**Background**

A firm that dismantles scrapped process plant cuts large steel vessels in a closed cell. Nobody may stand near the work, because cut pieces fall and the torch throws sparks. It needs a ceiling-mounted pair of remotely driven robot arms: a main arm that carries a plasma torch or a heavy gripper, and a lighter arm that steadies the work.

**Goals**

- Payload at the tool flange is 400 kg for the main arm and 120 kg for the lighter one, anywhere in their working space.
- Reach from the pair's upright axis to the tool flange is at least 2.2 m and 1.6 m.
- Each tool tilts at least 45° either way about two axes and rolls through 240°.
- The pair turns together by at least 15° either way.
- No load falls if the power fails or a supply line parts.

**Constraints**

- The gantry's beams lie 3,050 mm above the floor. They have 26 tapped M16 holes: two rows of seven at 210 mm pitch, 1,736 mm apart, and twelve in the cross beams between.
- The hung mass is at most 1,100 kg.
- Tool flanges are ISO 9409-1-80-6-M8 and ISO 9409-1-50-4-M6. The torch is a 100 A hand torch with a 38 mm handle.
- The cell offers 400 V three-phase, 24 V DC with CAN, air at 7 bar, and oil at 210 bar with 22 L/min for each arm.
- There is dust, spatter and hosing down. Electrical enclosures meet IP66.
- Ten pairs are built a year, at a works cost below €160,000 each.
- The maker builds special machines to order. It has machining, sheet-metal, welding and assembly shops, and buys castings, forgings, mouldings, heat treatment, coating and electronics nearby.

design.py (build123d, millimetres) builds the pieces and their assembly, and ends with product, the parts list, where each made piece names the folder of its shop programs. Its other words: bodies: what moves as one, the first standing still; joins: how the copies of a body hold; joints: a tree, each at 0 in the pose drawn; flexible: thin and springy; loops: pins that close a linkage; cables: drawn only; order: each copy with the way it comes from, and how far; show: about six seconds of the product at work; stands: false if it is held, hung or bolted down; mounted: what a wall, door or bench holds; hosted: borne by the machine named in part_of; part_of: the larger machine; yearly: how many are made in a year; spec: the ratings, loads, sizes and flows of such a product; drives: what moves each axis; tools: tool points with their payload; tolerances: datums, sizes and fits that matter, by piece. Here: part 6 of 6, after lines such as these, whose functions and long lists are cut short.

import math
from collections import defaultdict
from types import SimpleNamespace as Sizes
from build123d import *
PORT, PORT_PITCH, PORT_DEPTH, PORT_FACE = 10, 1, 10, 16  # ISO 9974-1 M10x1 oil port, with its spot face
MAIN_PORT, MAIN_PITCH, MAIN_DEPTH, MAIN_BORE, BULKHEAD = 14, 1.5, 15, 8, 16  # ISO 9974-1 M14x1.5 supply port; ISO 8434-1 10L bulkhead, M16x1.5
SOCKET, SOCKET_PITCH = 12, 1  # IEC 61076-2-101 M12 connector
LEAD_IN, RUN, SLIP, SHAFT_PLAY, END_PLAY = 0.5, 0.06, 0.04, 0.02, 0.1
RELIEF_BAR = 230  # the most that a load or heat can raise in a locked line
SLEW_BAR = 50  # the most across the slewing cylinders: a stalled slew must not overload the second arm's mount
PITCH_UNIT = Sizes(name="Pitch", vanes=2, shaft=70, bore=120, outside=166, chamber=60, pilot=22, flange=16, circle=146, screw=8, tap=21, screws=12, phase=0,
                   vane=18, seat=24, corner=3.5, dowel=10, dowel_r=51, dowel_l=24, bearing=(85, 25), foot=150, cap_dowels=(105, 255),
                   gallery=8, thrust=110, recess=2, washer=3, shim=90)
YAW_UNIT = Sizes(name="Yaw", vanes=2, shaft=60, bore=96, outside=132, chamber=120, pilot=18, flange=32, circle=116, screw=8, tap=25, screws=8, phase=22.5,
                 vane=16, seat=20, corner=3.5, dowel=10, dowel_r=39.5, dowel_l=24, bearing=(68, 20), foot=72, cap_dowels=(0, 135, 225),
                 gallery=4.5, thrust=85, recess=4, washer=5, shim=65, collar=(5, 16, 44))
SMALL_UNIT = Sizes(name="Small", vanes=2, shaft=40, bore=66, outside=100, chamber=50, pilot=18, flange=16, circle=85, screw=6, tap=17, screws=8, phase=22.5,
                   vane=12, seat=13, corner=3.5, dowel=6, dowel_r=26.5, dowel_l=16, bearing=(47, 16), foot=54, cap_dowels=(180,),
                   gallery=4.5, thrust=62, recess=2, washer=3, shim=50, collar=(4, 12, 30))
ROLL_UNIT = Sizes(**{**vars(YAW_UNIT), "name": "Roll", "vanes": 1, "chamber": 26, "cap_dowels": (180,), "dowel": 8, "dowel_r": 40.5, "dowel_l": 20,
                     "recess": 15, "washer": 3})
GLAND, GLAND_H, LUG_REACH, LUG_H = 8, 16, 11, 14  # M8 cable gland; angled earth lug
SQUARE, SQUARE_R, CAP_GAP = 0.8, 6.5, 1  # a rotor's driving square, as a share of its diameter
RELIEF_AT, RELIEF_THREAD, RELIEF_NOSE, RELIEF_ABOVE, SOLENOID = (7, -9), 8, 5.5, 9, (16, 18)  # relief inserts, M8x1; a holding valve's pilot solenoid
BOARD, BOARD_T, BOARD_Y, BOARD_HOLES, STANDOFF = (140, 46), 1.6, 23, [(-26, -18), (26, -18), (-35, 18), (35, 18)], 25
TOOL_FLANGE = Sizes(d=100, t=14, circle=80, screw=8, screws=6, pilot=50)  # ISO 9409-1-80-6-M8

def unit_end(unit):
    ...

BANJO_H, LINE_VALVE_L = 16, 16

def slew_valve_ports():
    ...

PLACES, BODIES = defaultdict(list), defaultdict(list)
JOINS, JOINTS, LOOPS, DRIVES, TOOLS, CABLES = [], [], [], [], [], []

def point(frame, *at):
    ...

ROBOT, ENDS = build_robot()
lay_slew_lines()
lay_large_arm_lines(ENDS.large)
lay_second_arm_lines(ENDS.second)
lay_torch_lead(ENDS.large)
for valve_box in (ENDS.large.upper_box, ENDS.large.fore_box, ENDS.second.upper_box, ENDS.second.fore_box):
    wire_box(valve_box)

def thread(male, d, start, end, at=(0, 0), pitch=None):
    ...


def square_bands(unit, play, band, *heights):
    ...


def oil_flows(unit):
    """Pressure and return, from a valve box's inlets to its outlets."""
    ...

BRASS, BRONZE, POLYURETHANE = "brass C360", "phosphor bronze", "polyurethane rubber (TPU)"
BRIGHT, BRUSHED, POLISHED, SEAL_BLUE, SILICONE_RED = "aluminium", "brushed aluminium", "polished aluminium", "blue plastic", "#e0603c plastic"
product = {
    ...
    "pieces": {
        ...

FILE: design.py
        "Small rod seal": {"bought": "hydraulic rod seal 25 x 33 x 5, polyurethane u-cup, 400 bar", "material": POLYURETHANE, "finish": SEAL_BLUE,
                "grams": 2},
        "Small wiper": {"bought": "rod wiper seal 25 x 31 x 3.8", "material": POLYURETHANE, "finish": SEAL_BLUE, "grams": 2},
        "Small piston seal": {"bought": "double-acting piston seal 45 x 37.5 x 3, 400 bar", "material": POLYURETHANE, "finish": SEAL_BLUE,
                "grams": 6},
        "Small barrel O-ring": {"bought": "ORING 49x2", "material": "rubber NBR"},
        "Small eye bush": {"bought": "wrapped composite bush 25 x 28 x 30", "material": "steel strip with sintered bronze and PTFE lining",
                "finish": "tin-plated steel", "grams": 28},
        "Pivot bush": {"bought": "flanged composite bush 50 x 55 x 22, flange 65", "material": "steel strip with sintered bronze and PTFE lining",
                "finish": "tin-plated steel", "grams": 85},
        "Second pivot bush": {"bought": "flanged composite bush 40 x 44 x 16, flange 53", "material": "steel strip with sintered bronze and PTFE lining",
                "finish": "tin-plated steel", "grams": 45},
        "Resolver stator": {"bought": "frameless brushless resolver size 15, potted, absolute, 10 kHz", "material": "steel", "finish": "copper", "grams": 50},
        "Resolver rotor": {"bought": "frameless brushless resolver size 15, potted, absolute, 10 kHz", "material": "steel", "finish": "bright steel", "grams": 22},
        "Stay bearing outer": {"bought": "sealed ball bearing 61805-2RS, 25 x 37 x 7", "material": "bearing steel", "finish": "ground steel", "grams": 13},
        "Stay bearing inner": {"bought": "sealed ball bearing 61805-2RS, 25 x 37 x 7", "material": "bearing steel", "finish": "ground steel", "grams": 9},
        "Servo valve": {"bought": "two-stage nozzle-flapper servo valve, 210 bar, 6.5 L/min, 150 Hz, coil 5 V 40 mA, with port O-rings",
                "material": "stainless steel", "finish": "stainless steel", "grams": 190},
        "Holding valve": {"bought": "sandwich holding valve, two poppets released by a pilot solenoid 24 V 2 W, shut without current, 315 bar, with port O-rings",
                "material": "steel", "finish": "zinc steel", "grams": 170},
        "Pressure sensor": {"bought": "pressure sensor 12 x 18, M8 with seal, 350 bar, amplified, ratiometric, three wires, 3.3 V", "material": "stainless steel",
                "finish": "stainless steel", "grams": 14, "threads": [thread(True, 8, 0, -8)]},
        "Port plug": {"bought": "screw plug ISO 9974-4 M10x1 with elastomer seal, hexagon socket 5, 400 bar", "material": "stainless steel",
                "finish": "stainless steel", "grams": 7, "threads": [thread(True, PORT, 0, -8, pitch=PORT_PITCH)]},
        "Banjo fitting 8": {"bought": "hydraulic banjo hose end 10 for hose DN4, with seals, 315 bar", "material": "stainless steel",
                "finish": "stainless steel", "grams": 28},
        "Banjo fitting 11": {"bought": "hydraulic banjo hose end 10 for hose DN5, with seals, 315 bar", "material": "stainless steel",
                "finish": "stainless steel", "grams": 36},
        "Banjo fitting 15": {"bought": "hydraulic banjo hose end 10 for hose DN8, with seals, 315 bar", "material": "stainless steel",
                "finish": "stainless steel", "grams": 48},
        "Hollow screw": {"bought": "hollow screw DIN 7643 M10x1, 315 bar", "material": "stainless steel",
                "finish": "stainless steel", "grams": 14, "threads": [thread(True, PORT, 0, -8, pitch=PORT_PITCH)]},
        "Burst valve 5": {"bought": "hose burst valve in a hollow screw M10x1, shuts at 5 L/min, 315 bar", "material": "stainless steel",
                "finish": "stainless steel", "grams": 16, "threads": [thread(True, PORT, 0, -8, pitch=PORT_PITCH)]},
        "Burst valve 2": {"bought": "hose burst valve in a hollow screw M10x1, shuts at 2 L/min, 315 bar", "material": "stainless steel",
                "finish": "stainless steel", "grams": 16, "threads": [thread(True, PORT, 0, -8, pitch=PORT_PITCH)]},
        "Burst valve": {"bought": "hose burst valve in a hollow screw M10x1, shuts at 9 L/min, 315 bar", "material": "stainless steel",
                "finish": "stainless steel", "grams": 16, "threads": [thread(True, PORT, 0, -8, pitch=PORT_PITCH)]},
        "Line burst valve": {"bought": "hose burst valve, male-female M10x1, shuts at 9 L/min, 315 bar", "material": "stainless steel",
                "finish": "stainless steel", "grams": 20,
                "threads": [thread(True, PORT, 0, -8, pitch=PORT_PITCH), thread(False, PORT, LINE_VALVE_L, LINE_VALVE_L - PORT_DEPTH, pitch=PORT_PITCH)]},
        "Hose fitting 8": {"bought": "hydraulic swivel hose end M10x1 for hose DN4, with seal, 315 bar", "material": "stainless steel",
                "finish": "stainless steel", "grams": 38, "threads": [thread(True, PORT, 0, -8, pitch=PORT_PITCH)]},
        "Hose fitting 11": {"bought": "hydraulic swivel hose end M10x1 for hose DN5, with seal, 315 bar", "material": "stainless steel",
                "finish": "stainless steel", "grams": 46, "threads": [thread(True, PORT, 0, -8, pitch=PORT_PITCH)]},
        "Hose fitting 15": {"bought": "hydraulic swivel hose end M10x1 for hose DN8, with seal, 315 bar", "material": "stainless steel",
                "finish": "stainless steel", "grams": 60, "threads": [thread(True, PORT, 0, -8, pitch=PORT_PITCH)]},
        "Elbow fitting 11": {"bought": "hydraulic swivel hose end M10x1 for hose DN5, 90 degrees, with seal, 315 bar", "material": "stainless steel",
                "finish": "stainless steel", "grams": 68, "threads": [thread(True, PORT, 0, -8, pitch=PORT_PITCH)]},
        "Elbow fitting 15": {"bought": "hydraulic swivel hose end M10x1 for hose DN8, 90 degrees, with seal, 315 bar", "material": "stainless steel",
                "finish": "stainless steel", "grams": 85, "threads": [thread(True, PORT, 0, -8, pitch=PORT_PITCH)]},
        "Supply elbow": {"bought": "hydraulic swivel hose end M14x1.5 for hose DN8, 90 degrees, with seal, 315 bar", "material": "stainless steel",
                "finish": "stainless steel", "grams": 110, "threads": [thread(True, MAIN_PORT, 0, -12, pitch=MAIN_PITCH)]},
        "Bulkhead fitting": {"bought": "hydraulic bulkhead union ISO 8434-1 10L with hose end DN8, 315 bar", "material": "stainless steel",
                "finish": "stainless steel", "grams": 125, "threads": [thread(True, BULKHEAD, 0, -38, pitch=MAIN_PITCH)]},
        "Bulkhead nut": {"bought": "bulkhead lock nut ISO 8434-1 M16x1.5", "material": "stainless steel",
                "finish": "stainless steel", "grams": 11, "threads": [thread(False, BULKHEAD, 0, 6, pitch=MAIN_PITCH)]},
        "Relief valve": {"bought": f"screw-in relief valve insert M8x1 with seals, {RELIEF_BAR} bar, 8 L/min", "material": "stainless steel",
                "finish": "stainless steel", "grams": 4, "threads": [thread(True, RELIEF_THREAD, -0.3, -5.3, pitch=1)]},
        "Slew relief valve": {"bought": f"cross-port relief valve in a line body, set to {SLEW_BAR} bar both ways, 25 L/min, body 350 bar", "material": "steel",
                "finish": "zinc steel", "grams": 1400,
                "threads": [{**thread(False, PORT, 0, 0, pitch=PORT_PITCH), "from": point(port), "to": point(port, 0, 0, -PORT_DEPTH)} for port in slew_valve_ports()]},
        "Hose tee": {"bought": "hydraulic tee with hose ends DN8, DN8 and DN5, 315 bar", "material": "stainless steel", "finish": "stainless steel", "grams": 190},
        "Cable gland": {"bought": "cable gland M8x1.25, IP68, for cable 5", "material": "brass", "finish": "black", "grams": 7,
                "threads": [thread(True, GLAND, 0, -6)]},
        "Coil plug": {"bought": "connector JST ZH, 2 pins, keyed, 1 A", "material": "PA66", "finish": "white plastic", "grams": 0.1},
        "Solenoid plug": {"bought": "connector JST PH, 2 pins, keyed, 2 A", "material": "PA66", "finish": "white plastic", "grams": 0.2},
        "Sensor plug": {"bought": "connector JST PH, 3 pins, keyed, 2 A", "material": "PA66", "finish": "white plastic", "grams": 0.3},
        "Resolver plug": {"bought": "connector JST PH, 7 pins, keyed, 2 A", "material": "PA66", "finish": "white plastic", "grams": 0.6},
        "Bus plug": {"bought": "connector JST PH, 6 pins, keyed, 2 A", "material": "PA66", "finish": "white plastic", "grams": 0.5},
        "Torch connector": {"bought": "central plug of the plasma torch lead, 100 A", "material": "PA6", "finish": "black plastic", "grams": 190},
        "Board standoff": {"bought": "male-female hexagon standoff M3 x 25 + 6", "material": "brass", "finish": "brass", "grams": 5,
                "threads": [thread(True, 3, 0, -6), thread(False, 3, STANDOFF, STANDOFF - 8)]},
        "Panel socket": {"bought": "circular connector M12 A, 8 pins, keyed panel socket, IP67, 30 V, 2 A", "material": "brass", "finish": "nickel", "grams": 14,
                "threads": [thread(True, SOCKET, 0, -4, pitch=SOCKET_PITCH), thread(True, SOCKET, 5, 14, pitch=SOCKET_PITCH)]},
        "Cable plug": {"bought": "circular connector M12 A, 8 pins, keyed cable plug, IP67, 30 V, 2 A", "material": "PA6", "finish": "black plastic", "grams": 22,
                "threads": [thread(False, SOCKET, 5, 14, pitch=SOCKET_PITCH)]},
        "Socket cap": {"bought": "circular connector M12 A, CAN terminating cap, IP67", "material": "PA6", "finish": "black plastic", "grams": 8,
                "threads": [thread(False, SOCKET, 5, 14, pitch=SOCKET_PITCH)]},
        "Terminal strip": {"bought": "spring terminal strip, 12 poles, 250 V, 6 A", "material": "PA66", "finish": "grey plastic", "grams": 18},
        "Earth lug": {"bought": "ring terminal M6, angled, 16 mm2", "material": "copper", "finish": "tin", "grams": 5},
        "Torch handle": {"bought": "plasma cutting hand torch, 100 A", "material": "PA6-GF30", "finish": "#d8434a plastic", "grams": 380},
        "Torch head": {"bought": "plasma cutting hand torch, 100 A", "material": "bakelite", "finish": "black plastic", "grams": 140},
        "Torch nozzle": {"bought": "plasma cutting hand torch, 100 A", "material": "copper", "finish": "nickel", "grams": 70},
        "Torch trigger": {"bought": "plasma cutting hand torch, 100 A", "material": "PA6", "finish": "#d8c070 plastic", "grams": 5},
        "Torch boot": {"bought": "plasma cutting hand torch, 100 A", "material": "rubber NBR", "finish": "black rubber", "grams": 20},
        "Torch sleeve": {"bought": "rubber sleeving 38 x 2, cut to 78", "material": "rubber NBR", "finish": "black rubber", "grams": 24},
        "Dowel 6x16": {"bought": "hardened dowel pin 6 m6 x 16, steel, ISO 8734", "material": "hardened steel, 60 HRC", "finish": "ground steel", "grams": 3.6},
        "Dowel 8x20": {"bought": "hardened dowel pin 8 m6 x 20, steel, ISO 8734", "material": "hardened steel, 60 HRC", "finish": "ground steel", "grams": 7.9},
        "Dowel 10x24": {"bought": "hardened dowel pin 10 m6 x 24, steel, ISO 8734", "material": "hardened steel, 60 HRC", "finish": "ground steel", "grams": 14.8},
        "Dowel 12x40": {"bought": "hardened dowel pin 12 m6 x 40, steel, ISO 8734", "material": "hardened steel, 60 HRC", "finish": "ground steel", "grams": 35.5},
        "Expander plug 6": {"bought": "ball expander sealing plug for a drilling of 6, 350 bar", "material": "steel", "finish": "zinc steel", "grams": 1.1},
        "Expander plug 8": {"bought": "ball expander sealing plug for a drilling of 8, 350 bar", "material": "steel", "finish": "zinc steel", "grams": 2.6},
        "Bonded seal": {"bought": "bonded seal M6, 6.7 x 11 x 1, nitrile, 400 bar", "material": "zinc steel", "finish": "zinc steel", "grams": 0.35},
        "Washer M12": {"bought": "ISO7089 M12", "finish": "blackened steel"},
        "Washer M20": {"bought": "hardened washer ISO 7089 M20, 300 HV", "material": "steel", "finish": "blackened steel", "grams": 17},
        "Cover washer": {"bought": "large washer ISO 7093 M8", "material": "steel", "finish": "blackened steel", "grams": 6},
        "Screw M3x6": {"bought": "ISO4762 M3x6", "finish": "zinc steel"},
        "Screw M4x12": {"bought": "ISO4762 M4x12", "finish": "blackened steel"},
        "Screw M4x30": {"bought": "ISO4762 M4x30", "finish": "blackened steel"},
        "Screw M4x35": {"bought": "ISO4762 M4x35", "finish": "blackened steel"},
        "Screw M4x50": {"bought": "ISO4762 M4x50", "finish": "blackened steel"},
        "Screw M5x16": {"bought": "ISO4762 M5x16", "finish": "blackened steel"},
        "Screw M5x30": {"bought": "ISO4762 M5x30", "finish": "blackened steel"},
        "Screw M6x16": {"bought": "ISO4762 M6x16", "finish": "blackened steel"},
        "Screw M6x20": {"bought": "ISO4762 M6x20", "finish": "blackened steel"},
        "Screw M6x25": {"bought": "ISO4762 M6x25", "finish": "blackened steel"},
        "Screw M6x30": {"bought": "ISO4762 M6x30", "finish": "blackened steel"},
        "Screw M6x40": {"bought": "ISO4762 M6x40", "finish": "zinc steel"},
        "Screw M6x130": {"bought": "ISO4762 M6x130", "finish": "blackened steel"},
        "Screw M8x20": {"bought": "ISO4762 M8x20", "finish": "blackened steel"},
        "Screw M8x25": {"bought": "ISO4762 M8x25", "finish": "blackened steel"},
        "Screw M8x30": {"bought": "ISO4762 M8x30", "finish": "blackened steel"},
        "Screw M8x35": {"bought": "ISO4762 M8x35", "finish": "blackened steel"},
        "Screw M8x45": {"bought": "ISO4762 M8x45", "finish": "blackened steel"},
        "Screw M8x55": {"bought": "ISO4762 M8x55", "finish": "blackened steel"},
        "Screw M8x60": {"bought": "ISO4762 M8x60", "finish": "blackened steel"},
        "Screw M8x90": {"bought": "ISO4762 M8x90", "finish": "blackened steel"},
        "Screw M8x130": {"bought": "ISO4762 M8x130", "finish": "blackened steel"},
        "Screw M10x20": {"bought": "ISO4762 M10x20", "finish": "zinc steel"},
        "Screw M10x25": {"bought": "ISO4762 M10x25", "finish": "zinc steel"},
        "Screw M10x30": {"bought": "ISO4762 M10x30", "finish": "blackened steel"},
        "Screw M10x45": {"bought": "ISO4762 M10x45", "finish": "blackened steel"},
        "Screw M10x65": {"bought": "ISO4762 M10x65", "finish": "zinc steel"},
        "Screw M10x70": {"bought": "ISO4762 M10x70", "finish": "zinc steel"},
        "Screw M10x80": {"bought": "ISO4762 M10x80", "finish": "blackened steel"},
        "Screw M12x40": {"bought": "ISO4762 M12x40", "finish": "zinc steel"},
        "Screw M12x45": {"bought": "ISO4762 M12x45", "finish": "blackened steel"},
        "Screw M12x70": {"bought": "ISO4762 M12x70", "finish": "blackened steel"},
        "Screw M12x80": {"bought": "ISO4762 M12x80", "finish": "blackened steel"},
        "Screw M20x160": {"bought": "ISO4762 M20x160", "finish": "blackened steel"},
        "Gantry screw M16x50": {"bought": "ISO4762 M16x50", "finish": "blackened steel", "hosted": True},
        "Bright screw M5x6": {"bought": "ISO7380 M5x6", "finish": "stainless steel"},
        "Bright screw M5x12": {"bought": "ISO7380 M5x12", "finish": "stainless steel"},
        "Button screw M5x12": {"bought": "ISO7380 M5x12", "finish": "blackened steel"},
        "Button screw M8x16": {"bought": "ISO7380 M8x16", "finish": "stainless steel"},

        "Black screw M8x16": {"bought": "ISO7380 M8x16", "finish": "blackened steel"},
        "Set screw M8x20": {"bought": "ISO4026 M8x20"},
    },
    "bodies": dict(BODIES),
    "joins": JOINS,
    "joints": JOINTS,  # the hinges' ranges are the controller's; cylinders and vanes stop a little beyond them
    "loops": LOOPS,
    # Load chart of the large arm. Its cylinders' levers are shortest with the arm raised and stretched: it lifts 400 kg with the upper arm
    #   15 degrees or more below level, and 240 kg when that is level. A cylinder pulls with 0.8 of its push. The second arm lifts its 120 kg everywhere.
    #   The torques are those at standstill, and the speeds those without load. The roll turns 400 kg whose centre lies within 80 mm of its axis.
    "drives": DRIVES,
    "tools": TOOLS,
    # Oil: 210 bar, 22 L/min an arm from the cell's power packs, at the ceiling plate's bulkheads; pressure and return go to each arm's upper box and on
    #   to its forearm box. A work line runs from the servo valve through the holding valve, past a relief valve (230 bar, to return) and a pressure
    #   sensor, along its hose and through a burst valve in the actuator's port.
    #   The slewing cylinders' servo and holding valves sit on a power pack; their two lines pass a cross-port relief valve (50 bar) on the way to the tees.
    # The torch is started at its power source; its hand trigger is not used.
    # 24 V, 3 A from the cabinet, at the ceiling plate's sockets: one bus cable an arm (24 V, 0 V, CAN, two stop channels), looped through both of its boxes.
    #   The second arm's bus goes on to the junction box, whose free socket feeds a tool with 0.5 A.
    # Each box's controller (0.35 A) makes 5 V, 1 A and 3.3 V, 0.3 A, and serves three axes, with a plug for each lead:
    #   servo valve, 5 V, 40 mA: an H bridge, by its wire pair;
    #   holding valve's solenoid, 24 V, 85 mA: a low-side switch for all three, by its wire pair;
    #   resolver: a sine from an amplifier, sine and cosine to two ADC inputs, by its sensor cable and the hood's socket;
    #   two pressure sensors: 3.3 V and two ADC inputs, by three wires each. The slew encoder has its own CAN lead to the ceiling plate's third socket.
    # Stop: the button is on the operator's desk outside the cell. Either channel puts the bridges to sleep and drops the solenoids, so the spools centre
    #   and the holding valves, which are the brakes, shut; the resolvers stay live. The cabinet cuts the torch and dumps the pressure.
    #   Earth wires bond ceiling plate, upper arm and forearm.
    "cables": CABLES,  # the oil hoses and the torch lead's tie are listed with them
    "order": ROBOT.steps,
    "tolerances": {
        **{f"{unit.name} rotor": square_bands(unit, RUN, 0.025, -unit_end(unit) - 6, unit_end(unit) + 6) for unit in (PITCH_UNIT, YAW_UNIT, SMALL_UNIT)},
        **{plate: square_bands(unit, 0, 0.015, 6) for plate, unit in (("Yoke cheek", PITCH_UNIT), ("Yoke arm", YAW_UNIT), ("Second yoke plate", SMALL_UNIT))},
        "Roll rotor": {"features": [{"at": [0, 0, 3 - unit_end(ROLL_UNIT) - CAP_GAP - TOOL_FLANGE.t], "d": TOOL_FLANGE.pilot, "size": "H7"}]},  # ISO 9409-1 recess
        "Tool coupler": {"features": [{"at": [0, 0, -2], "d": TOOL_FLANGE.pilot - SLIP, "size": "h7"}]},
    },
    "show": [
        {"move": {"slew": 12, "shoulder": -25, "elbow": -40, "wrist pitch": 20, "second shoulder": 25, "second wrist pitch": 40}, "seconds": 1.5},
        {"move": {"base": -18, "wrist yaw": -35, "tool roll": 80, "second base": 12, "second elbow": -30, "second wrist yaw": 35}, "seconds": 1.5},
        {"move": {"slew": -12, "base": 12, "wrist pitch": -25, "wrist yaw": 25, "tool roll": -70, "second tool roll": 90}, "seconds": 2},
        {"move": {drive["joint"]: 0 for drive in DRIVES}, "seconds": 1.5},
    ],
    "stands": False,
    "mounted": ["Ceiling plate-1"],
    "part_of": "gantry of a dismantling cell",
    # ip is that of the boxes and plugs; the resolvers are potted and may run wet
    "spec": {"grams": 970000, "volts": 24, "ip": 66, "mates": [["Roll rotor-1", "PCD 80"], ["Second roll rotor-1", "PCD 50"]],
             "flows": oil_flows(ENDS.large.upper_box) + oil_flows(ENDS.second.upper_box),
             "loads": [{"in": f"{piece}-1", "bar": RELIEF_BAR} for piece in ("Large cylinder barrel", "Small cylinder barrel", "Base housing", "Yaw housing")]},
}
